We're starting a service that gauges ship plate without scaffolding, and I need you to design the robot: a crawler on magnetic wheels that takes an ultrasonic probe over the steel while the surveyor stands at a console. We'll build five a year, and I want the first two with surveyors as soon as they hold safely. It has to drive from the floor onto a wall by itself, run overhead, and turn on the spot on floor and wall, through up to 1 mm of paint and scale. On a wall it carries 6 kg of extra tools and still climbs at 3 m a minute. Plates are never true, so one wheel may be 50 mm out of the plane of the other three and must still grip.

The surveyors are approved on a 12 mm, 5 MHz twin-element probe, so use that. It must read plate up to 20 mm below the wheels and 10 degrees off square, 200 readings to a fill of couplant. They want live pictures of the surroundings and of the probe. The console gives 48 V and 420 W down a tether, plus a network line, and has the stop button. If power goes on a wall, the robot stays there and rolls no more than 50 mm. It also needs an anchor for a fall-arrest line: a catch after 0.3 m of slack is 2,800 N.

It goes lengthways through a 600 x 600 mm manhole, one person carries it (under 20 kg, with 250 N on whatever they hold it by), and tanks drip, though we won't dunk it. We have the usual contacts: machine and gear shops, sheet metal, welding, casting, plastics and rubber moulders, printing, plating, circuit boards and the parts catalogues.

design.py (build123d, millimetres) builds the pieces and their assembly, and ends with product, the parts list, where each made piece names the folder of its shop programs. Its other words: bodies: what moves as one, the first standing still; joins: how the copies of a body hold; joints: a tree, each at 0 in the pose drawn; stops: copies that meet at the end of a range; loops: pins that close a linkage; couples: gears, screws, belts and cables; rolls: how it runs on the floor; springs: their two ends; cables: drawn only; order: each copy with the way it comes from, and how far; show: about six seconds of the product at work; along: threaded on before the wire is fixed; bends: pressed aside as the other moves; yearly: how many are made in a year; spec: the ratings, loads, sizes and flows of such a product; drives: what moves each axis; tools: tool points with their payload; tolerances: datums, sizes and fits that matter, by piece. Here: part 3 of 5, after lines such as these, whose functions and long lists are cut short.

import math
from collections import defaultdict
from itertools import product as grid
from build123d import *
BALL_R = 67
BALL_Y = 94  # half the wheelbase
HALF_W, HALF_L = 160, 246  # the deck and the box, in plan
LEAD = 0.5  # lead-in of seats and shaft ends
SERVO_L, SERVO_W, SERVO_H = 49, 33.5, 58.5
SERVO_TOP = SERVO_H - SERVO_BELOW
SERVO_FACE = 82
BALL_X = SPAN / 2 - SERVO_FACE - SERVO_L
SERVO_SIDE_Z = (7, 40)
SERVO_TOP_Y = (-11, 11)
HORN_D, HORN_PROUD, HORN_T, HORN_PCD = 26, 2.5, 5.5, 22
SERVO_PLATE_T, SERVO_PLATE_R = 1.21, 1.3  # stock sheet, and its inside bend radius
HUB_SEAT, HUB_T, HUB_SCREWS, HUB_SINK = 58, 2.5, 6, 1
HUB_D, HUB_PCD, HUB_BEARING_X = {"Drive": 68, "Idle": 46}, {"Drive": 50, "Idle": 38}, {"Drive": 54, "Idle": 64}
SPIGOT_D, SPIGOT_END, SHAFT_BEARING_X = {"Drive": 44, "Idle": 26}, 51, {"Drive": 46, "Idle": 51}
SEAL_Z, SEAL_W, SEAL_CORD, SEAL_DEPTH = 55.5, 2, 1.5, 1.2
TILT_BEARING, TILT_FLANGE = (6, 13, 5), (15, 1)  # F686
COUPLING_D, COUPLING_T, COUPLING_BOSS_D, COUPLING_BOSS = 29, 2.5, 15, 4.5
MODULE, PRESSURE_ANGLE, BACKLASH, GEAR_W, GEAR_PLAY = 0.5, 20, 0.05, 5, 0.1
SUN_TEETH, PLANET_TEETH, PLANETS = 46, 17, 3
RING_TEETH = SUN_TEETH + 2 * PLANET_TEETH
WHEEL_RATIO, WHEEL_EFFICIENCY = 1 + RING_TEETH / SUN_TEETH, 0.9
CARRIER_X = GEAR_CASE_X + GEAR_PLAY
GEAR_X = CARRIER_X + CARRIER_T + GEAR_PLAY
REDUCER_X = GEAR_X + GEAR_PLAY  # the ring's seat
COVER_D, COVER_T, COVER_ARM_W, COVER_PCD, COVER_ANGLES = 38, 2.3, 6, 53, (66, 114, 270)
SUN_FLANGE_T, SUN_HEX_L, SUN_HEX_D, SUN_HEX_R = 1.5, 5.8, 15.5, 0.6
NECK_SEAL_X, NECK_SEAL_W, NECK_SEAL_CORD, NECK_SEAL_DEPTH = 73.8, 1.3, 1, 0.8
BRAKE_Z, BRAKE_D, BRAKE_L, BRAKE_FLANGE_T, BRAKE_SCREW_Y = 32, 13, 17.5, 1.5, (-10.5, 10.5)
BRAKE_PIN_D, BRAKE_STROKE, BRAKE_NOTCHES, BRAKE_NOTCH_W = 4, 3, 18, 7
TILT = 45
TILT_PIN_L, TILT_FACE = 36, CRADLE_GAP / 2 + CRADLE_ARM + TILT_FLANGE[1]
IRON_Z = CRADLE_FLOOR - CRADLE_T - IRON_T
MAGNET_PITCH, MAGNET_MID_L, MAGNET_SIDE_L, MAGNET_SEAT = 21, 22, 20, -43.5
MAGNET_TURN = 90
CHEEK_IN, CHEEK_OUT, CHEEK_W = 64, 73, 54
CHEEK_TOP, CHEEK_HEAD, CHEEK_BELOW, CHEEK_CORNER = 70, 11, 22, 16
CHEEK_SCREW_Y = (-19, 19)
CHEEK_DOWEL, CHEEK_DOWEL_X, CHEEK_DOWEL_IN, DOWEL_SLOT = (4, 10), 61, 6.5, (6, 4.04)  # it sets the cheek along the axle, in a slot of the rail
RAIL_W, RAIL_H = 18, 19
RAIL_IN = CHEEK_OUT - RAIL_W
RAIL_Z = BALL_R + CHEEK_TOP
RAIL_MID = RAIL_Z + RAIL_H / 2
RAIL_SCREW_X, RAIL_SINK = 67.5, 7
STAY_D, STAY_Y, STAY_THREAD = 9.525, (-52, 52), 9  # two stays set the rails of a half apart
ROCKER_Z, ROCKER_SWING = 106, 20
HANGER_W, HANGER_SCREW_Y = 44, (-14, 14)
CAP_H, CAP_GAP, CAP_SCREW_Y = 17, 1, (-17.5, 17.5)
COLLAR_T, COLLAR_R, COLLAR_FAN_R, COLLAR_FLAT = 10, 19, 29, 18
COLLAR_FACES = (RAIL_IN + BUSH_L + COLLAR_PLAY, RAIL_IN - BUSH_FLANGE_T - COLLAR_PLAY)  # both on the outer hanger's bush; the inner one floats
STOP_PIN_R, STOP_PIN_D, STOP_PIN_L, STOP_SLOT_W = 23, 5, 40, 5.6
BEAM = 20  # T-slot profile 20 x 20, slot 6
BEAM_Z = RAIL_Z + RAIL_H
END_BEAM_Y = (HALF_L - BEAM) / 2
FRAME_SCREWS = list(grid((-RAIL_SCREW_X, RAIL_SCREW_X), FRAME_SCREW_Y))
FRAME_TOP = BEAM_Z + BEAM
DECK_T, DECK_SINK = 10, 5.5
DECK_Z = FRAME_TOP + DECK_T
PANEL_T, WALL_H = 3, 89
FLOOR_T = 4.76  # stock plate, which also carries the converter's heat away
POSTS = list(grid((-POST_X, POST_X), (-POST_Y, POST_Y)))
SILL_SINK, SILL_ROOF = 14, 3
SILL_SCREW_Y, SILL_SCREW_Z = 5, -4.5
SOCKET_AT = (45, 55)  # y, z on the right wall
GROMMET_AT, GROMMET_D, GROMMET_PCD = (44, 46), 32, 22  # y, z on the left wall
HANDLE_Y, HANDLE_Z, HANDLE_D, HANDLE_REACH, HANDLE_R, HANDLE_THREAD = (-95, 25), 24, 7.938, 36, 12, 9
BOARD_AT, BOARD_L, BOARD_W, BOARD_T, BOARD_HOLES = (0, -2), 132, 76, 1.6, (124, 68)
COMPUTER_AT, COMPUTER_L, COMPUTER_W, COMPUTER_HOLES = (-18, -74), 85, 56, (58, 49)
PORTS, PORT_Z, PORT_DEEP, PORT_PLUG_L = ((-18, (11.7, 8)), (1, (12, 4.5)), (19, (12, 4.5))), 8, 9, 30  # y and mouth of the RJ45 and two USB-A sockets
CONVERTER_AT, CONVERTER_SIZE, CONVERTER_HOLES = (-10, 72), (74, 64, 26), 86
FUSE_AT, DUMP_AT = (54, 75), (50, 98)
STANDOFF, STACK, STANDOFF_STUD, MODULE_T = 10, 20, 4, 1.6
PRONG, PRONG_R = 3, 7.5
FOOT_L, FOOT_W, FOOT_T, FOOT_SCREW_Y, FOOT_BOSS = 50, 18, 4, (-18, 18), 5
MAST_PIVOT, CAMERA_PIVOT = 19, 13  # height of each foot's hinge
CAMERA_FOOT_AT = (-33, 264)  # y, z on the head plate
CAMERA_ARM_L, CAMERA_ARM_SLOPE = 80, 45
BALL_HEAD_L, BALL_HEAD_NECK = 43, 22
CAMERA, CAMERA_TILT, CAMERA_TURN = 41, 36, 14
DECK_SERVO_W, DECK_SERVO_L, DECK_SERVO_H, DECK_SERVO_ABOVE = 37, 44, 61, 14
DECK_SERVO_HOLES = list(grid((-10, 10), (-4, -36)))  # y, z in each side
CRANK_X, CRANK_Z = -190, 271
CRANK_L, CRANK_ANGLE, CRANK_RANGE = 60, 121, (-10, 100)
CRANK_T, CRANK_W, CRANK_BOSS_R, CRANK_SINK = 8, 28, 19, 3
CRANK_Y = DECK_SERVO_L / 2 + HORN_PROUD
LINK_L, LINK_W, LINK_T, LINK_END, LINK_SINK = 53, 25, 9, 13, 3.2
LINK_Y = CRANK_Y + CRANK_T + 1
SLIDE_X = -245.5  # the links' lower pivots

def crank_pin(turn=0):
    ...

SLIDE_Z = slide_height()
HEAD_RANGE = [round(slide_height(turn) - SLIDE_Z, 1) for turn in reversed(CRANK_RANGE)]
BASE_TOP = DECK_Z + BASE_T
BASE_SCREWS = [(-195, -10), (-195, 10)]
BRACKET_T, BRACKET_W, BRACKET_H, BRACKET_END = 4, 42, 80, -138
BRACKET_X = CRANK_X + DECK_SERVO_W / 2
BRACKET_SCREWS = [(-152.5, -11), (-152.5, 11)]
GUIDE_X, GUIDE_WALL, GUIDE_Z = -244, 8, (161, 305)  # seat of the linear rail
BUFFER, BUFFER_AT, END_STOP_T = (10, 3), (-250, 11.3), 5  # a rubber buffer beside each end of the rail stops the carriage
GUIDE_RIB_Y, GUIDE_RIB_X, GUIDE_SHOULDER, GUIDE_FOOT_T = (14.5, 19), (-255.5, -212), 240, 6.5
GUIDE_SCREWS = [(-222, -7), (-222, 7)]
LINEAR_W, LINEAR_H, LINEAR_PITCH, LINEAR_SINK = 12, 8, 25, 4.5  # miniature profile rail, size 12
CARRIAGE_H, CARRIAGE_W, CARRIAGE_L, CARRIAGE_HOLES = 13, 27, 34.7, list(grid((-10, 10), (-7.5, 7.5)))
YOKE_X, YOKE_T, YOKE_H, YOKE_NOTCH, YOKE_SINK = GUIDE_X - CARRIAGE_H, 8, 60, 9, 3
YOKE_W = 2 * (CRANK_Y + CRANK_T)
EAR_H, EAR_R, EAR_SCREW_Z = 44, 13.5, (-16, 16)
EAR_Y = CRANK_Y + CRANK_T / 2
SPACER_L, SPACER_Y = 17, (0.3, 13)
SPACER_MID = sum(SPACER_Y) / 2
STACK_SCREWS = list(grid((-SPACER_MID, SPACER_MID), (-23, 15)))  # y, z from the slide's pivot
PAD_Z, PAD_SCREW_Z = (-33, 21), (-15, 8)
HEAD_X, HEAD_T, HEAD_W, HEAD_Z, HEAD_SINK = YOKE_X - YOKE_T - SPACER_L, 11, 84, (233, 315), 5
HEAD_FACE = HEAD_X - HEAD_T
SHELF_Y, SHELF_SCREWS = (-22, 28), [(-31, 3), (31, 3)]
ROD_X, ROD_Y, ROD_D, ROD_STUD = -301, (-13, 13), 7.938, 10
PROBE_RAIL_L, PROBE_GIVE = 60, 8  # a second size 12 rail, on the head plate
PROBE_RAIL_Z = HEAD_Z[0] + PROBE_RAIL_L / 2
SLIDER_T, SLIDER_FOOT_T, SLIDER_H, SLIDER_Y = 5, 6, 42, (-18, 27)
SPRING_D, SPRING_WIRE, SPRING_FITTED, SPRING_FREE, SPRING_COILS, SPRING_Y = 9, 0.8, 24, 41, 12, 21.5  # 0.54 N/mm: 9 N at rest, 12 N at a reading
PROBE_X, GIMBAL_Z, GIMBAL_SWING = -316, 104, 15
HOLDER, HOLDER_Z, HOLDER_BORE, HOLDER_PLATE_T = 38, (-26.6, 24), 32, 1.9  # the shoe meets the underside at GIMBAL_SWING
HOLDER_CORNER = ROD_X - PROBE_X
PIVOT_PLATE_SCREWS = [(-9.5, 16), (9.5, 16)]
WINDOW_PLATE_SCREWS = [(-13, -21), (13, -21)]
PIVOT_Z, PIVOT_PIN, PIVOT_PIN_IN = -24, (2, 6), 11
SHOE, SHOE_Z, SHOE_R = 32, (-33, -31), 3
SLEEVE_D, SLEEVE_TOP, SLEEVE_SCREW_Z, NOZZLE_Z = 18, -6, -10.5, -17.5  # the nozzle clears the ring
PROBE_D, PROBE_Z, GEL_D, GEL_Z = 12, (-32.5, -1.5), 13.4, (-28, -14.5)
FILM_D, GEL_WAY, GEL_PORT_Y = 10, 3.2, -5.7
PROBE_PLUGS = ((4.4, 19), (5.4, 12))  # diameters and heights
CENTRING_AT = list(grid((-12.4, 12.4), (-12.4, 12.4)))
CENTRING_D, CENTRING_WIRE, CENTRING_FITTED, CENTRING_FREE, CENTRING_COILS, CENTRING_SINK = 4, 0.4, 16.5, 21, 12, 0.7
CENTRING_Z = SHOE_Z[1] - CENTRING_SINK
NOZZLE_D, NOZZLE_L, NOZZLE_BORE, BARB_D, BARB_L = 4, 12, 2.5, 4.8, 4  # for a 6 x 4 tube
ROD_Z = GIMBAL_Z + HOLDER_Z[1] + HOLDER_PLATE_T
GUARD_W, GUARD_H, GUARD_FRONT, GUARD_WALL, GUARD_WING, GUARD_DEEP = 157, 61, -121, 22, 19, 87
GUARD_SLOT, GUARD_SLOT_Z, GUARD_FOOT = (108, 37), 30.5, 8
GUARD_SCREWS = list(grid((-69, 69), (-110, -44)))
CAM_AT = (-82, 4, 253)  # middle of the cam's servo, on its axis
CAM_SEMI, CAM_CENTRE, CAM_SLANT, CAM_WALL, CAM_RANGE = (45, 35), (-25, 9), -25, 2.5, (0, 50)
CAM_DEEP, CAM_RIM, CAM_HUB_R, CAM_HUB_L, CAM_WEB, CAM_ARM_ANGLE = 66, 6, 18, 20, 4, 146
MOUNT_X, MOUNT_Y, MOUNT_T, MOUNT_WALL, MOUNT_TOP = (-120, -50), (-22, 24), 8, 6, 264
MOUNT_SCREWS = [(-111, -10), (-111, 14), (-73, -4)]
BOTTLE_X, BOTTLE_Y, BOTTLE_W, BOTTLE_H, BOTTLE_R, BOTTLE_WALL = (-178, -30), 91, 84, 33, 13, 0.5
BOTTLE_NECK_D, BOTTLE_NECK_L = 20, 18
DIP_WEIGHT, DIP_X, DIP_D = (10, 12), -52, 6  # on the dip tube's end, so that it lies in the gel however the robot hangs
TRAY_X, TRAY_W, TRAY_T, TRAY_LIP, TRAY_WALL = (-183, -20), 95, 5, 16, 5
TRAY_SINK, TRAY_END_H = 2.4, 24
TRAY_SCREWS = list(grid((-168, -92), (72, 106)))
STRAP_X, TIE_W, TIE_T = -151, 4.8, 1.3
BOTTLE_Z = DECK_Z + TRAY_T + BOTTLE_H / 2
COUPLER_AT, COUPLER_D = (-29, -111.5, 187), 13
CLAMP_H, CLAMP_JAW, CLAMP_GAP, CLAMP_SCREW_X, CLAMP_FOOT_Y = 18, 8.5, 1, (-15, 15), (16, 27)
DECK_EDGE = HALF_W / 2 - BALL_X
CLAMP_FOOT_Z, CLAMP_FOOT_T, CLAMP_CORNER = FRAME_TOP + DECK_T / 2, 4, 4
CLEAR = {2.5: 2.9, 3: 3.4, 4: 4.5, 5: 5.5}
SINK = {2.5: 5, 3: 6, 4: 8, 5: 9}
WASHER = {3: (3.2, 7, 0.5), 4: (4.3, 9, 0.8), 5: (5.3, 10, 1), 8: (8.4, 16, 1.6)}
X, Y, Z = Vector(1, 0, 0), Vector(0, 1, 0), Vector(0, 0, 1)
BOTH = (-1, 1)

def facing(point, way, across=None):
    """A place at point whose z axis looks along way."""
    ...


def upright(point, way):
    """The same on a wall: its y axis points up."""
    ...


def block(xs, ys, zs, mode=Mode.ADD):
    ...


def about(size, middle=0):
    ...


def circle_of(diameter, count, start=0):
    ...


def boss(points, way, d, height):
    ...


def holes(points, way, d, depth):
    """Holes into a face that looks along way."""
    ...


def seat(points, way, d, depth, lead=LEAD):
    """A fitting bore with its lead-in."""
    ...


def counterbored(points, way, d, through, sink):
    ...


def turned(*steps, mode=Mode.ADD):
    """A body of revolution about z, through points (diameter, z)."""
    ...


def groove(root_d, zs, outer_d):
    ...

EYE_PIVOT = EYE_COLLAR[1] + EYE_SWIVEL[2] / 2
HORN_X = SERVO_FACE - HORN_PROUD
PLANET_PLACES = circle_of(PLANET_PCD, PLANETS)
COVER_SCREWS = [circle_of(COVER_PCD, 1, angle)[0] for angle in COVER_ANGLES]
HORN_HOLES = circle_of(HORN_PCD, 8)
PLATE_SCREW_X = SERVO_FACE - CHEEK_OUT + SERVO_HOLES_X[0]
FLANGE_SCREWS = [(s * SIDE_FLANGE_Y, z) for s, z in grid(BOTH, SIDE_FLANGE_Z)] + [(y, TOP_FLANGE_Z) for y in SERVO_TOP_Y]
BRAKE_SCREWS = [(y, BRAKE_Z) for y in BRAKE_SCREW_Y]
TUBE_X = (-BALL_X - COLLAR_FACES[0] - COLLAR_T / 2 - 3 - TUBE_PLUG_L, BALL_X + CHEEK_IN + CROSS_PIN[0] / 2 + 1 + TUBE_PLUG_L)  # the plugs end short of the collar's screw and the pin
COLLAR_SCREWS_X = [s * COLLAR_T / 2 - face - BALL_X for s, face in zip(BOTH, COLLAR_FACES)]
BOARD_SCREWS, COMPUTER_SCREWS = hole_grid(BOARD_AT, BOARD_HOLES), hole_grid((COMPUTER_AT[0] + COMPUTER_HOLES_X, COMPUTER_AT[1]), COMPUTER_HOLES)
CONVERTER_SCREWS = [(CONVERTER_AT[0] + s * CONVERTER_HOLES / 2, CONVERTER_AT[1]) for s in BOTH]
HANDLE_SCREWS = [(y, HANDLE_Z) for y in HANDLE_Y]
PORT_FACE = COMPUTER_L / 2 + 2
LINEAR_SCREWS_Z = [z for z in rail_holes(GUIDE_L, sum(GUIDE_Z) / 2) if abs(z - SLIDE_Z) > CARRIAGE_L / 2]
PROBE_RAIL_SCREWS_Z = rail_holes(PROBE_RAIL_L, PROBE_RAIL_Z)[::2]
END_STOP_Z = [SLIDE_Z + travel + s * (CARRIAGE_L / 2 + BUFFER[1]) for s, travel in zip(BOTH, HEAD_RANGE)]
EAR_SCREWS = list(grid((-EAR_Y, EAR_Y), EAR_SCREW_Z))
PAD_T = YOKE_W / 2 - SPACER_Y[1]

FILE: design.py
def make_probe_sleeve():
    low, top = SHOE_Z
    with BuildPart() as sleeve:
        with BuildSketch(Plane.XY.offset(low)):
            RectangleRounded(SHOE, SHOE, SHOE_R)
        extrude(amount=top - low)
        boss([(0, 0, top)], Z, SLEEVE_D, SLEEVE_TOP - top)
        seat([(0, 0, SLEEVE_TOP)], Z, PROBE_D + 0.1, SLEEVE_TOP - PROBE_Z[0])
        holes([(0, 0, low)], -Z, FILM_D, top - low)
        groove(PROBE_D, GEL_Z, GEL_D)
        for y, z in ((GEL_PORT_Y, GEL_Z[0] + 1), (SHOE, PROBE_Z[0])):  # the port and the vent
            with BuildSketch(Plane.XY.offset(low)):
                SlotCenterPoint((0, y / 2), (0, y), GEL_WAY)
            extrude(amount=z - low, mode=Mode.SUBTRACT)
        holes([(*p, top) for p in CENTRING_AT], Z, CENTRING_D + 0.4, CENTRING_SINK)
        holes([(0, SLEEVE_D / 2, PIVOT_Z)], Y, PIVOT_PIN[0], SLEEVE_D)
        holes([(0, SLEEVE_D / 2, SLEEVE_SCREW_Z)], Y, 3, SLEEVE_D / 2)
        holes([(0, -SLEEVE_D / 2, NOZZLE_Z)], -Y, NOZZLE_D + 0.1, SLEEVE_D / 2)
    return sleeve.part


def make_nozzle():
    with BuildPart() as nozzle:
        turned((NOZZLE_BORE, 0), (NOZZLE_D, 0), (NOZZLE_D, NOZZLE_L - BARB_L), (BARB_D, NOZZLE_L - BARB_L), (NOZZLE_D - 0.2, NOZZLE_L), (NOZZLE_BORE, NOZZLE_L))
    return nozzle.part


def make_probe():
    with BuildPart() as probe:
        turned((0, PROBE_Z[0]), (PROBE_D - 1, PROBE_Z[0]), (PROBE_D, PROBE_Z[0] + LEAD), (PROBE_D, PROBE_Z[1]), (0, PROBE_Z[1]))
        for d, high in PROBE_PLUGS:  # the two coaxial plugs
            boss([(s * 3, 0, PROBE_Z[1]) for s in BOTH], Z, d, high)
    return probe.part


# ======== Guard, couplant gear, coupler clamp ========
def make_guard():
    side, rear = GUARD_W / 2, GUARD_FRONT + GUARD_DEEP
    with BuildPart() as guard:
        with BuildSketch() as plan:
            Polygon(*[(s * x, y) for s in BOTH for x, y in ((side, GUARD_FRONT), (side, rear), (side - GUARD_WING, rear), (side - GUARD_WING, GUARD_FRONT + GUARD_WALL))[::s]],
                    align=None)
            fillet(plan.vertices(), 7)
        extrude(amount=GUARD_H, dir=Z)
        fillet(guard.edges().group_by(Axis.Z)[-1], 3)
        with BuildSketch(Plane.XZ.offset(-GUARD_FRONT)):
            with Locations((0, GUARD_SLOT_Z)):
                RectangleRounded(*GUARD_SLOT, 9)
        extrude(amount=-GUARD_WALL - 7, mode=Mode.SUBTRACT)
        with BuildSketch(Plane.YZ):
            with Locations((GUARD_FRONT + 46, GUARD_SLOT_Z)):
                RectangleRounded(40, GUARD_SLOT[1], 9)
        extrude(amount=side, both=True, mode=Mode.SUBTRACT)
        holes([(*p, GUARD_H) for p in GUARD_SCREWS], Z, CLEAR[4], GUARD_H)
        holes([(*p, GUARD_H) for p in GUARD_SCREWS], Z, 12, GUARD_H - GUARD_FOOT)
    return guard.part


MOUNT_FACE = CAM_AT[0] + DECK_SERVO_W / 2

def make_cam_mount():
    back, high, span = MOUNT_FACE + MOUNT_WALL, MOUNT_TOP - DECK_Z, about(38, CAM_AT[1])
    with BuildPart() as mount:
        block(MOUNT_X, MOUNT_Y, (0, MOUNT_T))
        fillet(mount.edges().filter_by(Axis.Z), 3)
        block((MOUNT_FACE, back), span, (0, high))
        with BuildSketch(*[Plane.XZ.offset(-y) for y in (span[0] + 4, span[1])]):  # gussets
            Polygon((back, MOUNT_T), (MOUNT_X[1] - 1, MOUNT_T), (back + 1, high), (back, high), align=None)
        extrude(amount=4)
        block(about(11, CAM_AT[0] - 3), (MOUNT_Y[0], span[1]), (MOUNT_T, CAM_AT[2] + DECK_SERVO_ABOVE - DECK_SERVO_H - DECK_Z - 0.3))  # rest under the servo
        holes([(back, CAM_AT[1] + y, CAM_AT[2] + z - DECK_Z) for y, z in DECK_SERVO_HOLES], X, CLEAR[2.5], MOUNT_WALL)
        holes([(*p, MOUNT_T) for p in MOUNT_SCREWS], Z, CLEAR[4], MOUNT_T)
    return mount.part


def make_couplant_cam():
    """Its hub lies on the horn at y = 0. The shoe below the arm is a box that wipes over the bottle; a narrow rim braces it."""
    with BuildPart() as cam:
        with BuildSketch(Plane.XZ):
            with Locations(CAM_CENTRE):
                Ellipse(*CAM_SEMI, rotation=CAM_SLANT)
                Ellipse(*[r - CAM_WALL for r in CAM_SEMI], rotation=CAM_SLANT, mode=Mode.SUBTRACT)
        extrude(amount=-CAM_DEEP)
        with BuildSketch(Plane.XZ.offset(CAM_WALL - CAM_DEEP)):  # the shoe's end wall
            with Locations(CAM_CENTRE):
                Ellipse(*[r - CAM_WALL / 2 for r in CAM_SEMI], rotation=CAM_SLANT)
        extrude(amount=-CAM_WALL)
        with BuildSketch(Plane.XZ):  # its web on the hub's side
            with Locations(CAM_CENTRE):
                Ellipse(*[r - CAM_WALL / 2 for r in CAM_SEMI], rotation=CAM_SLANT)
            Rectangle(200, 100, rotation=CAM_ARM_ANGLE - 180, align=(Align.CENTER, Align.MIN), mode=Mode.SUBTRACT)
        extrude(amount=-CAM_WEB)
        with BuildSketch(Plane.XZ.offset(-CAM_RIM)):
            Rectangle(200, 100, rotation=CAM_ARM_ANGLE - 180, align=(Align.CENTER, Align.MIN))
        extrude(amount=-CAM_DEEP, mode=Mode.SUBTRACT)
        with BuildSketch(Plane.XZ):
            Rectangle(200, CAM_WALL, rotation=CAM_ARM_ANGLE - 180, align=(Align.CENTER, Align.MAX))
            with Locations(CAM_CENTRE):
                Ellipse(*[r - CAM_WALL / 2 for r in CAM_SEMI], rotation=CAM_SLANT, mode=Mode.INTERSECT)
            Circle(CAM_HUB_R - 3, mode=Mode.SUBTRACT)
        extrude(amount=-CAM_DEEP)
        boss([(0, 0, 0)], Y, 2 * CAM_HUB_R, CAM_HUB_L)
        counterbored([(x, CAM_HUB_L, z) for x, z in HORN_HOLES[::2]], Y, 2.5, CAM_HUB_L, CAM_HUB_L - CAM_WEB)
        holes([(x, CAM_DEEP, z) for x, z in HORN_HOLES[4::2]], Y, SINK[3], CAM_WALL)  # for the key
    return cam.part


def make_bottle():
    """A soft flat bottle along x, its neck toward -x."""
    with BuildPart() as bottle:
        for inset, mode in ((0, Mode.ADD), (BOTTLE_WALL, Mode.SUBTRACT)):
            with BuildPart(mode=mode) as form:
                with BuildSketch(Plane.YZ.offset(inset)):
                    RectangleRounded(BOTTLE_W - 2 * inset, BOTTLE_H - 2 * inset, BOTTLE_R - inset)
                extrude(amount=BOTTLE_X[1] - BOTTLE_X[0] - 2 * inset)
                fillet(form.edges().group_by(Axis.X)[0] + form.edges().group_by(Axis.X)[-1], 9 - inset)
        boss([(BOTTLE_WALL, 0, 0)], -X, BOTTLE_NECK_D - 6, BOTTLE_NECK_L)
        holes([(2 * BOTTLE_WALL, 0, 0)], X, BOTTLE_NECK_D - 6 - 2 * BOTTLE_WALL, 2 * BOTTLE_NECK_L)
    return bottle.part


def make_bottle_cap():
    with BuildPart() as cap:
        turned((BOTTLE_NECK_D - 6, 3), (BOTTLE_NECK_D, 3), (BOTTLE_NECK_D, BOTTLE_NECK_L + 2), (6, BOTTLE_NECK_L + 2), (5.5, BOTTLE_NECK_L + 12), (3.5, BOTTLE_NECK_L + 12),
               (3.5, BOTTLE_NECK_L - BOTTLE_WALL), (BOTTLE_NECK_D - 6, BOTTLE_NECK_L - BOTTLE_WALL))
        boss([(6, 0, BOTTLE_NECK_L + 2)], Z, 3.6, 3)  # the valve that lets air in as the cam goes back
        holes([(5.6, 0, BOTTLE_NECK_L + 5)], Z, 1.2, 6)
    return cap.part


def make_dip_weight():
    d, length = DIP_WEIGHT
    with BuildPart() as weight:
        turned((DIP_D, 0), (d, 0), (d, length - 1), (d - 2, length), (DIP_D, length))
    return weight.part


def make_bottle_tray():
    sides = about(TRAY_W, BOTTLE_Y)
    with BuildPart() as tray:
        block(TRAY_X, sides, (0, TRAY_LIP))
        fillet(tray.edges().filter_by(Axis.Z), 3)
        block((TRAY_X[0], BOTTLE_X[0] - 0.5), about(TRAY_W - 2 * TRAY_WALL, BOTTLE_Y), (0, TRAY_END_H))
        block((BOTTLE_X[0] - 0.5, BOTTLE_X[1] + 0.5), about(TRAY_W - 2 * TRAY_WALL, BOTTLE_Y), (TRAY_T, TRAY_LIP), Mode.SUBTRACT)
        with BuildSketch(Plane.YZ.offset(TRAY_X[0])):  # slot for the neck and its cap
            SlotCenterPoint((BOTTLE_Y, TRAY_END_H), (BOTTLE_Y, BOTTLE_Z - DECK_Z), BOTTLE_NECK_D + 2)
        extrude(amount=TRAY_WALL, mode=Mode.SUBTRACT)
        block((CAM_AT[0] - 50, CAM_AT[0] + 32), sides, (TRAY_T, TRAY_LIP), Mode.SUBTRACT)  # the cam's shoe dips in here
        block(about(TIE_W + 4, STRAP_X), sides, (TRAY_T, TRAY_LIP), Mode.SUBTRACT)
        block(about(TIE_W + 1, STRAP_X), sides, (0, TIE_T + 0.5), Mode.SUBTRACT)  # the strap passes underneath
        for edge, s in zip(sides, BOTH):
            block(about(TIE_W + 1, STRAP_X), (edge, BOTTLE_Y + s * BOTTLE_W / 2), (0, TRAY_T), Mode.SUBTRACT)
        counterbored([(*p, TRAY_T) for p in TRAY_SCREWS], Z, 4, TRAY_T, TRAY_SINK)
    return tray.part


def make_bottle_strap():
    low, high = DECK_Z + 0.5, BOTTLE_Z + BOTTLE_H / 2
    with BuildPart() as strap:
        with BuildSketch(Plane.YZ):
            for grow, mode in ((TIE_T, Mode.ADD), (0, Mode.SUBTRACT)):
                with BuildSketch(mode=mode) as loop:
                    with Locations((0, low + TIE_T - grow)):
                        Rectangle(BOTTLE_W + 2 * grow, high - low - TIE_T + 2 * grow, align=(Align.CENTER, Align.MIN))
                    fillet(loop.vertices().group_by(Axis.Y)[-1], BOTTLE_R + grow)
        extrude(amount=TIE_W / 2, both=True)
        for s in BOTH:
            block(about(TIE_W + 3), (s * (BOTTLE_W / 2 + 0.5), s * (BOTTLE_W / 2 + 6)), (high - 16, high - 9))  # heads of the two ties
        block(about(TIE_W), about(TIE_T, BOTTLE_W / 2 + 4), (high - 10, high + 66))  # uncut tail
    return strap.part


def clamp_jaw(way):
    """One jaw about the coupler's axis, on the side way of y."""
    reach = COUPLER_AT[0] - DECK_EDGE
    block(about(2 * reach), (way * CLAMP_GAP / 2, way * CLAMP_JAW), about(CLAMP_H))
    holes([(0, 0, CLAMP_H / 2)], Z, COUPLER_D, CLAMP_H)


def make_clamp_body():
    edge, low = DECK_EDGE - COUPLER_AT[0], CLAMP_FOOT_Z - COUPLER_AT[2]
    with BuildPart() as body:
        clamp_jaw(1)
        block((edge, edge + CLAMP_FOOT_T), (CLAMP_JAW, CLAMP_FOOT_Y[1] + 5), (low - 5, CLAMP_H / 2))
        fillet(body.edges().filter_by(Axis.Z).sort_by_distance((edge + CLAMP_FOOT_T, CLAMP_JAW, 0))[0], CLAMP_CORNER)
        holes([(edge + CLAMP_FOOT_T, y, low) for y in CLAMP_FOOT_Y], X, CLEAR[3], CLAMP_FOOT_T)
        holes([(x, 0, 0) for x in CLAMP_SCREW_X], -Y, 3, CLAMP_JAW + CLAMP_CORNER)
    return body.part


def make_clamp_cap():
    with BuildPart() as cap:
        clamp_jaw(-1)
        holes([(x, -CLAMP_JAW, 0) for x in CLAMP_SCREW_X], -Y, CLEAR[3], CLAMP_JAW)
    return cap.part


def make_coupler():
    """An in-line plug and socket, mated, along z."""
    with BuildPart() as coupler:
        turned((0, -48), (7, -48), (8, -36), (12, -32), (12, -24), (COUPLER_D + 1, -24), (COUPLER_D + 1, -14), (COUPLER_D, -14), (COUPLER_D, 17), (12, 17), (12, 18),
               (COUPLER_D, 18),
               (COUPLER_D, 37), (10, 39), (0, 39))
    return coupler.part


def make_tube_union():
    with BuildPart() as union:
        turned((8, -17), (14, -17), (14, -15.5), (11, -15.5), (11, -14.5), (15, -14.5), (15, -1), (12, 1), (12, 14), (9, 14), (9, 15), (12, 15), (12, 16.5), (6, 16.5),
               (6, 0), (8, 0))
    return union.part


# ======== Where the pieces go, and in what order ========
PLACES, BODIES, STANDARD = defaultdict(list), defaultdict(list, frame=[]), {}
GROUPS, JOINS, JOINTS, STOPS, LOOPS, DRIVES, WHEELS, COUPLES = [], [], [], [], [], [], [], []
HERE = Location()
SCREW_NORMS = {"Cap": "ISO4762", "Button": "ISO7380", "Set": "ISO4026"}


def listed(vector):
    return [round(v, 4) for v in Vector(vector)]


class Unit:
    """A sub-assembly. Its pieces are placed in its own frame, in the order in which they go together."""

    def __init__(self, name, body, frame=HERE):
        self.name, self.body, self.frame, self.steps = name, body, frame, []

    def point(self, point):
        return listed((self.frame * Pos(Vector(point))).position)

    def way(self, way):
        return listed(Vector(self.point(way)) - self.frame.position)

    def place(self, piece, at=HERE, body=None):
        PLACES[piece].append(self.frame * at)
        copy = f"{piece}-{len(PLACES[piece])}"
        BODIES[body or self.body].append(copy)
        return copy

    def step(self, copies, way=None, travel=60, **more):
        self.steps.append({"put": copies, **({"from": self.way(way), "travel": travel} if way else {}), **more})
        return copies

    def put(self, piece, at=HERE, way=None, travel=60, body=None, **more):
        return self.step([self.place(piece, at, body)], way, travel, **more)[0]

    def take(self, unit, way=None, travel=150):
        GROUPS.append({"group": unit.name, "steps": unit.steps})
        self.step([f"@{unit.name}"], way, travel)

    def screws(self, kind, d, length, points, way, washers=False, body=None, reach=10):
        """Screws on a face that looks along way."""
        if washers:
            STANDARD[f"Washer M{d}"] = f"ISO7089 M{d}"
            self.step([self.place(f"Washer M{d}", facing(p, way), body) for p in points], way, 20)
            points = [Vector(p) + way * WASHER[d][2] for p in points]
        piece = f"{kind} screw M{d}x{length}"
        STANDARD[piece] = f"{SCREW_NORMS[kind]} M{d}x{length}"
        return self.step([self.place(piece, facing(p, way), body) for p in points], way, length + reach)

    def inserts(self, points, way, host):
        for copy in self.step([self.place("Insert M3", facing(p, way)) for p in points], way, 15):
            join(copy, host, "glue")

    def bearing(self, number, at, way, inner_body, outer_body):
        rings = [self.place(f"Bearing {number} {ring} ring", at, body) for ring, body in (("inner", inner_body), ("outer", outer_body))]
        STANDARD.update({copy.rsplit("-", 1)[0]: f"BEARING {number}" for copy in rings})
        return self.step(rings, way, 30)

    def joint(self, name, kind, on, moves, at, axis, **more):
        JOINTS.append({"name": name, "type": kind, "on": on, "moves": moves, "at": self.point(at), "axis": self.way(axis), **more})


def join(first, second, how):
    JOINS.append([first, second, how])


def drive(joint, case, horn, rated, peak, speed=180, brake=False):
    DRIVES.append({"joint": joint, "by": [case, horn], "rated": round(rated, 1), "peak": round(peak, 1), "speed": speed, "brake": brake})


# ---- Wheel units; x points away from the robot's middle
def magnet_gimbal(name, frame):
    shaft_body, cradle_body, face = f"{name} magnet shaft", f"{name} cradle", TILT_FACE
    unit = Unit(f"{name} gimbal", cradle_body, frame)
    shaft = unit.put("Magnet shaft", facing((0, 0, 0), X), body=shaft_body)
    cradle = unit.put("Cradle", way=-Z)
    pin = unit.put("Tilt pin", facing((0, 0, 0), Y), Y, body=shaft_body)
    join(pin, shaft, "press")
    for s in BOTH:
        inner, outer = unit.bearing("F686", facing((0, s * (face - TILT_BEARING[2]), 0), Y * s), Y * s, shaft_body, cradle_body)
        join(inner, pin, "press")
        join(outer, cradle, "press")
        join(unit.put("Circlip", facing((0, s * (face + 0.05), 0), Y * s), Y * s, 15, shaft_body), pin, "snap")
    unit.put("Back iron", Pos(0, 0, IRON_Z), -Z)
    unit.put("Middle magnet", way=-Z)
    unit.step([unit.place("Side magnet", Rot(0, 0, turn)) for turn in (0, 180)], -Z)
    unit.screws("Cap", 4, 20, [(0, k * MAGNET_PITCH, MAGNET_SEAT) for k in (-1, 0, 1)], -Z)
    unit.joint(f"{name} tilt", "hinge", shaft_body, cradle_body, (0, 0, 0), Y, range=[-TILT, TILT], holds_by="load")  # the steel draws it square
    STOPS.extend({"joint": f"{name} tilt", "at": s * TILT, "between": [cradle, shaft]} for s in BOTH)
    return unit


def shell_unit(name, kind, frame, chassis):
    """A half of the ball. The rings that turn against the magnet's pull are pressed; the others slide onto the shaft and into the cheek."""
    unit = Unit(f"{name} {kind.lower()} shell", f"{name} ball", frame)
    hub_copy = unit.put(f"{kind} hub")
    join(unit.bearing(6800, Pos(0, 0, SHAFT_BEARING_X[kind]), -Z, f"{name} magnet shaft", unit.body)[1], hub_copy, "press")
    join(unit.bearing(6804, Pos(0, 0, HUB_BEARING_X[kind]), Z, unit.body, chassis)[0], hub_copy, "press")
    unit.put("Drive hub seal" if kind == "Drive" else "Hub seal", Pos(0, 0, SEAL_Z), -Z, 20)
    shell = unit.put(f"{kind} shell", way=-Z, travel=80)
    unit.screws("Cap", 3, 6, [(*p, HUB_SEAT + HUB_T - HUB_SINK) for p in circle_of(HUB_PCD[kind], HUB_SCREWS)], Z)
    return unit, shell


def servo_unit(name, body, horn_body, frame, geared):
    unit, on_horn = Unit(f"{name} servo", body, frame), facing((HORN_X, 0, 0), -X)
    case, horn = unit.step([unit.place("Drive servo", Pos(SERVO_FACE, 0, 0)), unit.place("Drive servo horn", on_horn, horn_body)])
    coupling, flange, screw = ("Sun coupling", SUN_FLANGE_T, ("Button", 2.5, 5)) if geared else ("Horn coupling", COUPLING_T, ("Cap", 2.5, 6))
    unit.put(coupling, on_horn, -X, 20, horn_body)
    unit.screws(*screw, [(HORN_X - flange, *p) for p in circle_of(HORN_PCD, 4)], -X, body=horn_body)
    if geared:
        unit.put("Neck seal", facing((NECK_SEAL_X, 0, 0), X), -X, 20, horn_body)
    for s, piece in zip(BOTH, ("Mirrored side plate", "Side plate")):
        unit.put(piece, Pos(CHEEK_OUT, s * SERVO_W / 2, 0), Y * s, 20)
        unit.screws("Button", 2.5, 5, [(CHEEK_OUT + PLATE_SCREW_X, s * (SERVO_W / 2 + SERVO_PLATE_T), z) for z in SERVO_SIDE_Z], Y * s)
    unit.put("Top plate", Location((CHEEK_OUT, 0, SERVO_TOP), (90, 0, 0)), Z, 20)
    unit.screws("Button", 2.5, 5, [(CHEEK_OUT + PLATE_SCREW_X, y, SERVO_TOP + SERVO_PLATE_T) for y in SERVO_TOP_Y], Z)
    gain = WHEEL_RATIO * WHEEL_EFFICIENCY if geared else 1
    drive(name, case, horn, 4 * gain, 9.5 * gain, 72 if geared else 180, geared)  # a wheel's 12 rpm are 33 of the servo's 37 without load
    return unit


def doweled_cheek(unit, piece):
    cheek = unit.put(piece)
    join(unit.put("Cheek dowel", Pos(CHEEK_DOWEL_X, 0, CHEEK_TOP - CHEEK_DOWEL_IN), Z, 20), cheek, "press")


def final_drive(name, chassis, frame):
    """The drive cheek with the planetary stage and the brake in it."""
    unit, rotor, pin_body = Unit(f"{name} drive cheek", chassis, frame), f"{name} wheel rotor", f"{name} brake pin"
    on_axle = lambda x, z=0: facing((x, 0, z), X)
    doweled_cheek(unit, "Drive cheek")
    spider = Unit(f"{name} carrier", f"{name} ball", frame)
    carrier = spider.put("Reducer carrier", on_axle(0))
    for pin in spider.step([spider.place("Planet pin", facing((CARRIER_X + 0.2, *p), X)) for p in PLANET_PLACES], X, 15):
        join(pin, carrier, "press")
    unit.take(spider, X, 30)
    ring = unit.put("Reducer ring", on_axle(REDUCER_X), X, 20)
    spin = -RING_TEETH / PLANET_TEETH  # of a planet on its pin, for one turn of the wheel
    for k, p in enumerate(PLANET_PLACES):
        body = f"{name} planet {k + 1}"
        planet = unit.put("Reducer planet", facing((GEAR_X, *p), X) * Rot(0, 0, 360 * k / PLANETS * (1 + spin)), X, 20, body)
        unit.joint(body, "hinge", spider.body, body, (GEAR_X + GEAR_W / 2, *p), unit.way(X))
        COUPLES.append({"follows": body, "drive": f"{name} wheel", "ratio": spin, "between": [planet, ring], "planet": True})
    sun = unit.put("Reducer sun", on_axle(GEAR_X), X, 20, rotor)
    unit.put("Gear cover", on_axle(CHEEK_OUT), X, 20)
    unit.screws("Button", 2.5, 8, [(CHEEK_OUT + COVER_T, *p) for p in COVER_SCREWS], X)
    brake = unit.step([unit.place("Brake solenoid", on_axle(CHEEK_IN, BRAKE_Z)), unit.place("Brake pin", on_axle(CHEEK_IN, BRAKE_Z), pin_body)], X, 20)
    unit.screws("Button", 2.5, 8, [(CHEEK_OUT + BRAKE_FLANGE_T, *p) for p in BRAKE_SCREWS], X)
    unit.joint(rotor, "hinge", chassis, rotor, (GEAR_X + GEAR_W / 2, 0, 0), unit.way(X))
    COUPLES.append({"follows": rotor, "drive": f"{name} wheel", "ratio": WHEEL_RATIO, "between": [sun, planet], "planet": True})
    unit.joint(f"{name} brake", "slide", chassis, pin_body, (CHEEK_IN, 0, BRAKE_Z), -X, range=[0, BRAKE_STROKE])
    drive(f"{name} brake", *brake, 2, 4, 200)
    return unit, rotor


def wheel_unit(name, chassis, frame, magnet_turn, seam):
    ball_body, shaft_body = f"{name} ball", f"{name} magnet shaft"
    unit = Unit(f"{name} wheel unit", chassis, frame)
    unit.joint(f"{name} wheel", "hinge", chassis, ball_body, (0, 0, 0), unit.way(X))
    unit.joint(f"{name} magnet", "hinge", chassis, shaft_body, (0, 0, 0), unit.way(X), range=[-180, 180])
    unit.take(magnet_gimbal(name, frame * Rot(magnet_turn, 0, 0)))
    shells = []
    for s, kind in zip(BOTH, ("Drive", "Idle")):
        half, shell = shell_unit(name, kind, frame * facing((0, 0, 0), X * s), chassis)
        unit.take(half, X * s, 100)
        shells.append(shell)
    join(*shells, "glue")  # epoxy; hubs, seals and bearings come off without opening the seam
    treads = []
    for turn in (seam, seam + 180):  # a worn tread is peeled off and the new halves go on from below, with the ball in its cheeks
        treads.append(unit.put("Tread", Rot(turn, 0, 0), (Rot(turn, 0, 0) * Pos(Z)).position, 80, ball_body))
        for shell in shells:
            join(treads[-1], shell, "glue")
    WHEELS.append([f"{name} wheel", *treads])
    for s, axis in zip(BOTH, ("wheel", "magnet")):
        side = frame * Rot(0, 0, 90 - 90 * s)
        if axis == "wheel":
            cheek, horn_body = final_drive(name, chassis, side)
        else:
            cheek, horn_body = Unit(f"{name} cheek", chassis, side), shaft_body
            doweled_cheek(cheek, "Cheek")
        unit.take(cheek, X * s, 40)
        unit.take(servo_unit(f"{name} {axis}", chassis, horn_body, side, axis == "wheel"), X * s, 30)
        unit.screws("Button", 2.5, 5, [(s * (CHEEK_OUT + SERVO_PLATE_T), *p) for p in FLANGE_SCREWS], X * s)
    return unit


# ---- The two halves of the chassis, and the rocker between them
def half_chassis(side, body, outward, seam):
    frame = Location((outward * BALL_X, 0, 0), (0, 0, 90 - 90 * outward))
    unit, carriers = Unit(f"{side} chassis", body, frame), []
    unit.put("Rail", Pos(0, 0, RAIL_Z))
    unit.step([unit.place("Rail stay", facing((0, y, RAIL_MID), X)) for y in STAY_Y], -X, 20)
    unit.screws("Cap", 4, 25, [(CHEEK_OUT, y, RAIL_MID) for y in STAY_Y], X)
    unit.put("Rail", Location((0, 0, RAIL_Z), (0, 0, 180)), -X, 20)
    unit.screws("Cap", 4, 25, [(-CHEEK_OUT, y, RAIL_MID) for y in STAY_Y], -X)
    for end, y in zip(("front", "rear"), BOTH):
        unit.take(wheel_unit(f"{side} {end}", body, frame * Pos(0, outward * y * BALL_Y, BALL_R), -outward * MAGNET_TURN, seam), -Z)
        unit.screws("Cap", 5, 20, [(s * RAIL_SCREW_X, outward * y * BALL_Y + dy, BEAM_Z - RAIL_SINK) for s, dy in grid(BOTH, CHEEK_SCREW_Y)], Z)
    for turn in (0, 180):
        at = Location((0, 0, ROCKER_Z), (0, 0, turn))
        if body == "frame":
            carriers.append(unit.put("Saddle" if turn else "Pinned saddle", at, -Z, 120))
        else:
            hanger = Unit(f"hanger {turn // 180 + 1}", body, frame * at)
            housing = hanger.put("Hanger")
            join(hanger.put("Rocker bush", facing((RAIL_IN, 0, 0), X), -X, 30), housing, "press")
            if turn == 0:
                carriers.append(hanger.put("Stop pin", facing((RAIL_IN + (RAIL_W + STOP_PIN_L) / 2, 0, STOP_PIN_R), -X), -X, 40))
                join(carriers[-1], housing, "press")
            unit.take(hanger, -Z)
    unit.screws("Cap", 5, 20, [(s * RAIL_SCREW_X, y, BEAM_Z - RAIL_SINK) for s, y in grid(BOTH, HANGER_SCREW_Y)], Z)
    unit.step([unit.place("Side beam", facing((s * RAIL_SCREW_X, 0, BEAM_Z + BEAM / 2), Y)) for s in BOTH], Z)
    return unit, carriers


robot = Unit("robot", "frame")
# The rocker follows uneven steel; on a flat floor it can swing only with the robot lifted.
robot.joint("rocker", "hinge", "frame", "tool half", (-BALL_X, 0, ROCKER_Z), X, range=[-ROCKER_SWING, ROCKER_SWING], holds_by="load", lifted=True)
tool_chassis, (stop_pin,) = half_chassis("left", "tool half", -1, 115)
box_chassis, saddles = half_chassis("right", "frame", 1, -8)
for s in BOTH:
    tool_chassis.put("End beam", facing((0, s * END_BEAM_Y, BEAM_Z + BEAM / 2), X, Z), Y * s)
    tool_chassis.screws("Cap", 5, 30, [(x * RAIL_SCREW_X, s * HALF_L / 2, BEAM_Z + BEAM / 2) for x in BOTH], Y * s, washers=True)
robot.take(tool_chassis)
for s, face in zip(BOTH, COLLAR_FACES):
    collar = robot.place("Rocker collar", upright((-BALL_X - face, 0, ROCKER_Z), X * s))
    robot.step([collar], path=[[20 * s, 0, 0], [0, 0, 120]])
STOPS.extend({"joint": "rocker", "at": s * ROCKER_SWING, "between": [stop_pin, collar]} for s in BOTH)
tube = robot.put("Cross tube", Pos(0, 0, ROCKER_Z), X, TUBE_X[1] - TUBE_X[0])
robot.screws("Cap", 5, 10, [(x, 0, ROCKER_Z - COLLAR_FLAT) for x in COLLAR_SCREWS_X], -Z)
for s, x in zip(BOTH, TUBE_X):
    join(robot.put("Tube plug", facing((x, 0, ROCKER_Z), X * s), X * s, 20), tube, "press")
ON_RAIL = facing((CHEEK_OUT, 0, RAIL_MID), X)
anchor, _ = box_chassis.step([box_chassis.place("Anchor bolt", ON_RAIL), box_chassis.place("Anchor eye", ON_RAIL, "anchor eye")], X, 50)
box_chassis.put("Washer M8", facing((RAIL_IN, 0, RAIL_MID), -X), -X, 20)
box_chassis.put("Lock nut M8", facing((RAIL_IN - WASHER[8][2], 0, RAIL_MID), -X), -X, 20)
box_chassis.joint("anchor swivel", "hinge", "frame", "anchor eye", (CHEEK_OUT + EYE_PIVOT, 0, RAIL_MID), X, slack=True)
EYE_AT = Vector(BALL_X + CHEEK_OUT + EYE_PIVOT, 0, RAIL_MID)
robot.take(box_chassis, Z, 200)  # it slides on the tube until a 1 mm feeler lies between the inner servos, and is then clamped
for saddle, turn in zip(saddles, (0, 180)):
    join(robot.put("Saddle cap" if turn else "Pinned saddle cap", Location((BALL_X, 0, ROCKER_Z), (0, 0, turn)), -Z, 120), tube, "clamp")
    join(saddle, tube, "clamp")
robot.screws("Cap", 4, 25, [(BALL_X + s * CHEEK_IN, y, ROCKER_Z - CAP_H) for s, y in grid(BOTH, CAP_SCREW_Y)], -Z)
# The pin's hole is drilled and reamed through cap, tube and saddle once they are clamped, with the rocker in the middle of its swing.
cross_pin = robot.put("Cross pin", Pos(BALL_X + CHEEK_IN, 0, ROCKER_Z - CAP_H), -Z, 50)
for held in (tube, saddles[0], "Pinned saddle cap-1"):
    join(cross_pin, held, "press")

# ---- Deck, probe arm and head
deck = Unit("deck", "tool half")
deck.put("Deck", Pos(-BALL_X, 0, FRAME_TOP))
robot.take(deck, Z)
robot.screws("Cap", 5, 35, [(x - BALL_X, y, DECK_Z - DECK_SINK) for x, y in FRAME_SCREWS], Z, body="tool half")

arm = Unit("arm", "tool half")
arm.put("Arm base", Pos(0, 0, DECK_Z))
guide_post = arm.put("Guide post", way=Z, travel=40)
arm.inserts([(GUIDE_X, 0, z) for z in LINEAR_SCREWS_Z], -X, guide_post)
for s, z, travel in zip(BOTH, END_STOP_Z, HEAD_RANGE):
    buffer = arm.put("Buffer", facing((*BUFFER_AT, z), Z * s), path=[[0, 0, -s], [0, -8, 0], [-20, 0, 0]])
    join(buffer, guide_post, "glue")
    STOPS.append({"joint": "head", "at": travel, "between": ["Linear carriage-1", buffer]})
arm.screws("Cap", 4, 12, [(*p, BASE_TOP + GUIDE_FOOT_T) for p in GUIDE_SCREWS], Z)
arm.step([arm.place("Linear rail", Pos(GUIDE_X, 0, sum(GUIDE_Z) / 2)), arm.place("Linear carriage", Pos(GUIDE_X, 0, SLIDE_Z), "head")], -X, 30)
arm.screws("Cap", 3, 10, [(GUIDE_X - LINEAR_H + LINEAR_SINK, 0, z) for z in LINEAR_SCREWS_Z], -X)
robot.take(arm, Z)
robot.screws("Cap", 4, 14, [(*p, BASE_TOP) for p in BASE_SCREWS], Z, body="tool half")

CRANK_AT, CRANK_PIN = Vector(CRANK_X, 0, CRANK_Z), Vector(crank_pin()[0], 0, crank_pin()[1])
SLIDE_AT = Vector(SLIDE_X, 0, SLIDE_Z)
SIDES = tuple(zip(("near", "far"), BOTH))
yoke = Unit("yoke", "head")
yoke.put("Yoke", Pos(YOKE_X, 0, SLIDE_Z))


def pivot(unit, at, side, housing, how):
    """A bearing in a crank or an ear, with the pin that its link is screwed to."""
    link_body, out = f"{side} link", (at * Pos(Z)).position - at.position
    inner, outer = unit.bearing(626, at, -out, link_body, unit.body)
    join(outer, housing, how)
    join(unit.put("Pivot pin", at * Pos(0, 0, LINK_Y - CRANK_Y), out, 20, link_body), inner, "press")
    unit.screws("Button", 3, 6, [at.position], -out, washers=True, body=link_body)


for side, s in SIDES:
    at = facing(SLIDE_AT + Y * s * CRANK_Y, Y * s)
    ear = Unit(f"{side} ear", "head")
    housing = ear.put("Ear", at)
    ear.inserts([(YOKE_X, s * EAR_Y, SLIDE_Z + z) for z in EAR_SCREW_Z], -X, housing)
    pivot(ear, at, side, housing, "glue")
    yoke.take(ear, X, 40)
yoke.screws("Cap", 3, 12, [(YOKE_X - YOKE_T + YOKE_SINK, y, SLIDE_Z + z) for y, z in EAR_SCREWS], -X)
robot.take(yoke, -X, 60)
robot.screws("Cap", 3, 8, [(YOKE_X - YOKE_T + YOKE_SINK, y, SLIDE_Z + z) for y, z in CARRIAGE_HOLES], -X, body="head")

lift = Unit("crank drive", "tool half")
horn_places = {s: facing(CRANK_AT + Y * s * CRANK_Y, Y * s, CRANK_PIN - CRANK_AT) for s in BOTH}
arm_servo, arm_horn, _ = lift.step([lift.place("Arm servo", Pos(CRANK_AT))] + [lift.place("Arm servo horn", horn_places[s], f"{side} crank") for side, s in SIDES])
lift.put("Servo bracket", Pos(BRACKET_X, 0, BASE_TOP), X, 30)
lift.screws("Button", 2.5, 8, [(BRACKET_X + BRACKET_T, y, CRANK_Z + z) for y, z in DECK_SERVO_HOLES], X)
for side, s in SIDES:
    crank = Unit(f"{side} crank", f"{side} crank", horn_places[s])
    lever = crank.put("Crank")
    pivot(crank, Pos(CRANK_L, 0, 0), side, lever, "press")
    join(crank.put("Crank ring", facing((CRANK_L, 0, 0), -Z), -Z, 15), lever, "glue")
    lift.take(crank, Y * s, 30)
    lift.screws("Cap", 2.5, 10, [crank.point((*p, CRANK_T - CRANK_SINK)) for p in HORN_HOLES], Y * s, body=crank.body)
robot.take(lift, X, 60)
robot.screws("Cap", 4, 20, [(*p, BASE_TOP + BRACKET_T) for p in BRACKET_SCREWS], Z, body="tool half")
drive("near crank", arm_servo, arm_horn, 3, 10)


def link_swing(turn):
    """How far a link turns on its crank."""
    slope = lambda t: math.degrees(math.asin((crank_pin(t)[0] - SLIDE_X) / LINK_L))
    return slope(0) - slope(turn) - turn


for side, s in SIDES:
    link = Unit(f"{side} link", f"{side} link", facing(CRANK_PIN + Y * s * LINK_Y, Y * s, SLIDE_AT - CRANK_PIN))
    link.steps = robot.steps
    link.put("Link", way=Z, travel=30)
    link.screws("Cap", 3, 8, [(x, 0, LINK_T - LINK_SINK) for x in (0, LINK_L)], Z)
    swings = [round(link_swing(turn), 1) for turn in range(CRANK_RANGE[0], CRANK_RANGE[1] + 1)]
    robot.joint(f"{side} crank", "hinge", "tool half", f"{side} crank", CRANK_AT + Y * s * CRANK_Y, -Y, range=list(CRANK_RANGE))
    robot.joint(f"{side} link", "hinge", f"{side} crank", link.body, CRANK_PIN + Y * s * CRANK_Y, -Y, range=[min(swings), max(swings)])
    LOOPS.append({"between": [link.body, "head"], "at": listed(SLIDE_AT + Y * s * CRANK_Y), "axis": listed(Y)})
robot.joint("head", "slide", "tool half", "head", (GUIDE_X - LINEAR_H / 2, 0, SLIDE_Z), Z, range=HEAD_RANGE)

for s in BOTH:
    spacer = Unit(f"spacer {(s + 3) // 2}", "head", Pos(HEAD_X + SPACER_L / 2, 0, SLIDE_Z))
    spacer.put("Head spacer", Pos(0, s * SPACER_MID, 0))
    spacer.put("Head pad", Pos(0, s * (YOKE_W - PAD_T) / 2, 0), Y * s, 20)
    spacer.screws("Button", 3, 25, [(0, s * YOKE_W / 2, z) for z in PAD_SCREW_Z], Y * s)
    robot.take(spacer, -X, 40)
head = Unit("head plate", "head")
head.put("Head plate", Pos(HEAD_X, 0, HEAD_Z[0]))
shelf = head.put("Rod shelf", Pos(HEAD_X, 0, HEAD_Z[0]), -Z, 30)
head.screws("Cap", 3, 20, [(HEAD_FACE, y, HEAD_Z[0] + z) for y, z in SHELF_SCREWS], -X)
robot.take(head, -X, 40)
robot.screws("Cap", 4, 30, [(HEAD_FACE + HEAD_SINK, y, SLIDE_Z + z) for y, z in STACK_SCREWS], -X, body="head")

# ---- Probe in its gimbal, on two rods under a sprung carriage
robot.body = "head"
robot.step([robot.place("Probe rail", Pos(HEAD_FACE, 0, PROBE_RAIL_Z)), robot.place("Probe carriage", Pos(HEAD_FACE, 0, PROBE_RAIL_Z), "holder")], -X, 30)

robot.screws("Cap", 3, 10, [(HEAD_FACE - LINEAR_H + LINEAR_SINK, 0, z) for z in PROBE_RAIL_SCREWS_Z], -X)
AT_GIMBAL = Pos(PROBE_X, 0, GIMBAL_Z)
gimbal = Unit("probe gimbal", "probe", AT_GIMBAL)
sleeve = gimbal.put("Probe sleeve")
gimbal.put("Gimbal ring", Pos(0, 0, PIVOT_Z), Z, body="gimbal ring")
for s in BOTH:
    join(gimbal.put("Gimbal pin", facing((0, s * GEL_D / 2, PIVOT_Z), Y * s), Y * s, 15), sleeve, "press")
probe = gimbal.put("Probe", way=Z)
gimbal.screws("Set", 3, 4, [(0, PROBE_D / 2 + 4, SLEEVE_SCREW_Z)], Y)
join(gimbal.put("Nozzle", facing((0, -GEL_D / 2, NOZZLE_Z), -Y), -Y, 30), sleeve, "glue")
holder = Unit("probe holder", "holder", AT_GIMBAL)
holder_frame = holder.put("Holder frame")
centring = holder.step([holder.place("Centring spring", Pos(*p, CENTRING_Z)) for p in CENTRING_AT], -Z, 30)
holder.take(gimbal, -Z, 80)
PLATE_FACE = HOLDER / 2 + HOLDER_PLATE_T
for s in BOTH:
    join(holder.put("Gimbal pin", facing((s * PIVOT_PIN_IN, 0, PIVOT_Z), X * s), X * s, 15), holder_frame, "press")
    holder.put("Pivot plate", upright((0, s * HOLDER / 2, 0), Y * s), Y * s, 20)
    holder.screws("Cap", 2.5, 6, [(x, s * PLATE_FACE, z) for x, z in PIVOT_PLATE_SCREWS], Y * s)
    holder.screws("Cap", 3, 6, [(0, s * PLATE_FACE, 0)], Y * s)
    holder.put("Window plate", upright((s * HOLDER / 2, 0, 0), X * s), X * s, 20)
    holder.screws("Cap", 3, 6, [(s * PLATE_FACE, y, z) for y, z in WINDOW_PLATE_SCREWS], X * s)
holder.put("Holder top", Pos(0, 0, HOLDER_Z[1]), Z, 20)
holder.screws("Cap", 2.5, 6, [(-HOLDER_CORNER, y, ROD_Z - GIMBAL_Z) for y in ROD_Y], Z)
holder.step([holder.place("Probe rod", Pos(HOLDER_CORNER, y, ROD_Z - GIMBAL_Z)) for y in ROD_Y], Z, 30)
slider = holder.put("Rod slider", Pos(HEAD_FACE - PROBE_X, 0, HEAD_Z[0] - GIMBAL_Z), Z, 30)
holder.screws("Cap", 4, 14, [(HOLDER_CORNER, y, HEAD_Z[0] + SLIDER_FOOT_T - GIMBAL_Z) for y in ROD_Y], Z)
robot.joint("probe spring", "slide", "head", "holder", (HEAD_FACE - LINEAR_H / 2, 0, PROBE_RAIL_Z), Z, range=[0, PROBE_GIVE])
holder.joint("probe pitch", "hinge", "holder", "gimbal ring", (0, 0, PIVOT_Z), X, range=[-GIMBAL_SWING, GIMBAL_SWING])
holder.joint("probe roll", "hinge", "gimbal ring", "probe", (0, 0, PIVOT_Z), Y, range=[-GIMBAL_SWING, GIMBAL_SWING])
robot.take(holder, -X, 40)
robot.screws("Cap", 3, 8, [(HEAD_FACE - CARRIAGE_H - SLIDER_T, y, PROBE_RAIL_Z + z) for y, z in CARRIAGE_HOLES], -X, body="holder")
SPRING_AT = Vector(ROD_X, SPRING_Y, HEAD_Z[0] + SLIDER_FOOT_T)
probe_spring = robot.put("Probe spring", Pos(SPRING_AT), Z, 80)
spring_post = robot.put("Spring post", Pos(ROD_X, SPRING_Y, HEAD_Z[0]), Z, 90)
STOPS += [{"joint": "probe spring", "at": at, "between": [slider, other]} for at, other in ((0, shelf), (PROBE_GIVE, spring_post))]
STOPS += [{"joint": joint, "at": s * GIMBAL_SWING, "between": [sleeve, holder_frame]} for joint in ("probe roll", "probe pitch") for s in BOTH]
SPRINGS = [{"copy": probe_spring, "from": ["holder", listed(SPRING_AT)], "to": ["head", listed(SPRING_AT + Z * SPRING_FITTED)]}]
SPRINGS += [{"copy": copy, "from": ["probe", holder.point((*p, CENTRING_Z))], "to": ["holder", holder.point((*p, CENTRING_Z + CENTRING_FITTED))]}
            for copy, p in zip(centring, CENTRING_AT)]


# ---- Probe camera
def thumb_screw(unit, hinge, nut_boss=FOOT_BOSS):
    """The screw and nut that lock an action-camera hinge."""
    along = lambda x: (hinge * Pos(x, 0, 0)).position
    way = along(1) - along(0)
    unit.screws("Cap", 5, 20 + nut_boss, [along(-2.5 * PRONG)], -way)
    unit.put("Nut M5", facing(along(2.5 * PRONG + nut_boss), way), path=[listed(way * 6), listed(((hinge * Pos(-Y)).position - hinge.position) * 20)])


ON_HEAD = facing((HEAD_FACE, *CAMERA_FOOT_AT), -X)
CAMERA_ARM_AT = ON_HEAD * Location((0, 0, CAMERA_PIVOT), (-CAMERA_ARM_SLOPE, 0, 0))
BALL_HEAD_AT = CAMERA_ARM_AT * Location((0, 0, CAMERA_ARM_L), (CAMERA_ARM_SLOPE - 90, 0, 0))
BALL_PLATE_AT = BALL_HEAD_AT * Location((0, 0, BALL_HEAD_L), (CAMERA_TILT, 0, 0))
CAMERA_AT = BALL_PLATE_AT * Location((0, 0, BALL_HEAD_NECK), (0, 0, 180 + CAMERA_TURN))
robot.put("Camera foot", ON_HEAD, -X, 40, "head")
robot.screws("Cap", 4, 12, [(HEAD_FACE - FOOT_T, CAMERA_FOOT_AT[0], CAMERA_FOOT_AT[1] + z) for z in FOOT_SCREW_Y], -X, body="head")
boom = Unit("camera boom", "head")
boom.step([boom.place("Ball head", BALL_HEAD_AT), boom.place("Ball head plate", BALL_PLATE_AT)])
boom.put("Probe camera", CAMERA_AT, (CAMERA_AT * Pos(Z)).position - CAMERA_AT.position, 20)
boom.put("Short camera arm", CAMERA_ARM_AT, Z, 40)
thumb_screw(boom, BALL_HEAD_AT)
robot.take(boom, -X, 60)
thumb_screw(robot, CAMERA_ARM_AT, 0)

# ---- Couplant gear, guard and coupler
robot.body = "tool half"
robot.put("Bottle tray", Pos(0, 0, DECK_Z), Z)
robot.screws("Button", 4, 12, [(*p, DECK_Z + TRAY_T - TRAY_SINK) for p in TRAY_SCREWS], Z)
BOTTLE_END = (BOTTLE_X[0], BOTTLE_Y, BOTTLE_Z)
DIP_AT = Vector(DIP_X, BOTTLE_Y, DECK_Z + TRAY_T + BOTTLE_WALL + DIP_WEIGHT[0] / 2)
bottle, *_ = robot.step([robot.place("Bottle", Pos(BOTTLE_END)), robot.place("Bottle cap", facing(BOTTLE_END, -X)), robot.place("Dip weight", facing(DIP_AT, X))], Z)
strap = robot.put("Bottle strap", Pos(STRAP_X, BOTTLE_Y, 0), in_place="tied")
join(strap, bottle, "tie")
join(strap, "Bottle tray-1", "tie")
robot.put("Cam mount", Pos(0, 0, DECK_Z), Z, 100)
robot.screws("Cap", 4, 16, [(*p, DECK_Z + MOUNT_T) for p in MOUNT_SCREWS], Z)
pump = Unit("cam drive", "cam", Pos(CAM_AT))
cam_servo, cam_horn = pump.step([pump.place("Cam servo", Rot(0, 0, 180), "tool half"), pump.place("Cam servo horn", facing((0, CRANK_Y, 0), Y))])
cam = pump.put("Couplant cam", Pos(0, CRANK_Y, 0), Y, 30)
pump.screws("Cap", 2.5, 8, [(x, CRANK_Y + CAM_WEB, z) for x, z in HORN_HOLES[::2]], Y, reach=CAM_DEEP)
pump.joint("cam", "hinge", "tool half", "cam", (0, CRANK_Y, 0), -Y, range=list(CAM_RANGE))
drive("cam", cam_servo, cam_horn, 3, 10)
robot.take(pump, Z, 100)
robot.screws("Cap", 2.5, 10, [(MOUNT_FACE + MOUNT_WALL, CAM_AT[1] + y, CAM_AT[2] + z) for y, z in DECK_SERVO_HOLES], X)
robot.put("Guard", Pos(-BALL_X, 0, DECK_Z), -Y, 100)
robot.screws("Cap", 4, 16, [(x - BALL_X, y, DECK_Z + GUARD_FOOT) for x, y in GUARD_SCREWS], Z)
clamp_body = robot.put("Clamp body", Pos(COUPLER_AT), X, 30)
robot.screws("Cap", 3, 10, [(DECK_EDGE + CLAMP_FOOT_T, COUPLER_AT[1] + y, CLAMP_FOOT_Z) for y in CLAMP_FOOT_Y], X)
coupler = robot.put("Camera coupler", Pos(COUPLER_AT), -Y, 40)
join(robot.put("Clamp cap", Pos(COUPLER_AT), -Y, 30), coupler, "clamp")
join(clamp_body, coupler, "clamp")
robot.screws("Cap", 3, 16, [Vector(COUPLER_AT) + (x, -CLAMP_JAW, 0) for x in CLAMP_SCREW_X], -Y)

# ---- Control box
robot.body = "frame"
AT_BOX = Pos(BALL_X, 0, FRAME_TOP)
box = Unit("box floor", "frame", AT_BOX)
box.put("Box floor")
box.step([box.place("Corner post", Pos(*p, 0)) for p in POSTS], Z, 20)
box.step([box.place("Sill", Location((0, s * END_BEAM_Y, 0), (0, 0, 90 - 90 * s))) for s in BOTH], -Z, 30)
box.screws("Cap", 4, 16, [(*p, SILL_SINK - BEAM) for p in POSTS], -Z)
for s in BOTH:
    box.screws("Cap", 4, 6, [(s * HALF_W / 2, k * (END_BEAM_Y + SILL_SCREW_Y), SILL_SCREW_Z) for k in BOTH], X * s, washers=True)
BOARD_Z = FLOOR_T + STANDOFF
box.step([box.place("Standoff M3x10", Pos(*p, FLOOR_T)) for p in BOARD_SCREWS], Z, 20)
box.put("Bus board", Pos(*BOARD_AT, BOARD_Z), Z)
box.screws("Cap", 3, 6, [(*p, BOARD_Z + BOARD_T) for p in BOARD_SCREWS], Z)
level = FLOOR_T
for module, length in (("Computer", STANDOFF), ("Thickness gauge", STACK)):
    box.step([box.place(f"Standoff M2.5x{length}", Pos(*p, level)) for p in COMPUTER_SCREWS], Z, 20)
    box.put(module, Pos(*COMPUTER_AT, level + length), Z)
    level += length + MODULE_T
box.screws("Cap", 2.5, 6, [(*p, level) for p in COMPUTER_SCREWS], Z)
box.put("Converter", Pos(*CONVERTER_AT, FLOOR_T), Z)
box.put("Fuse holder", Pos(*FUSE_AT, FLOOR_T), Z)
box.put("Dump resistor", Pos(*DUMP_AT, FLOOR_T), Z)
box.screws("Cap", 3, 8, [(*p, FLOOR_T + 3) for p in (*CONVERTER_SCREWS, FUSE_AT, DUMP_AT)], Z)
robot.take(box, Z, 60)
box.steps = robot.steps
box.screws("Cap", 5, 35, [(*p, FLOOR_T) for p in FRAME_SCREWS], Z)

PORTS_AT = [Vector(COMPUTER_AT[0] + PORT_FACE, COMPUTER_AT[1] + y, BOARD_Z + PORT_Z) for y, _ in PORTS]
for piece, at in zip(("Network plug", "USB plug", "USB plug"), PORTS_AT):
    join(box.put(piece, facing(at, X), X, PORT_DEEP + 2), "Computer-1", "press")

WALL_X, WALL_Y = HALF_W / 2, HALF_L / 2
left = Unit("left wall", "frame", AT_BOX)
left_panel = left.put("Left panel", upright((-WALL_X, 0, 0), X))
join(left.put("Grommet", facing((PANEL_T - WALL_X, *GROMMET_AT), X), -X, 20), left_panel, "snap")
right = Unit("right wall", "frame", AT_BOX)
right.put("Right panel", upright((WALL_X - PANEL_T, 0, 0), X))
handle = right.put("Handle", Pos(WALL_X, HANDLE_Y[0], HANDLE_Z), X, 20)
right.screws("Cap", 4, 10, [(WALL_X - PANEL_T, *p) for p in HANDLE_SCREWS], -X, washers=True)
AT_SOCKET = facing((WALL_X - PANEL_T, *SOCKET_AT), X)
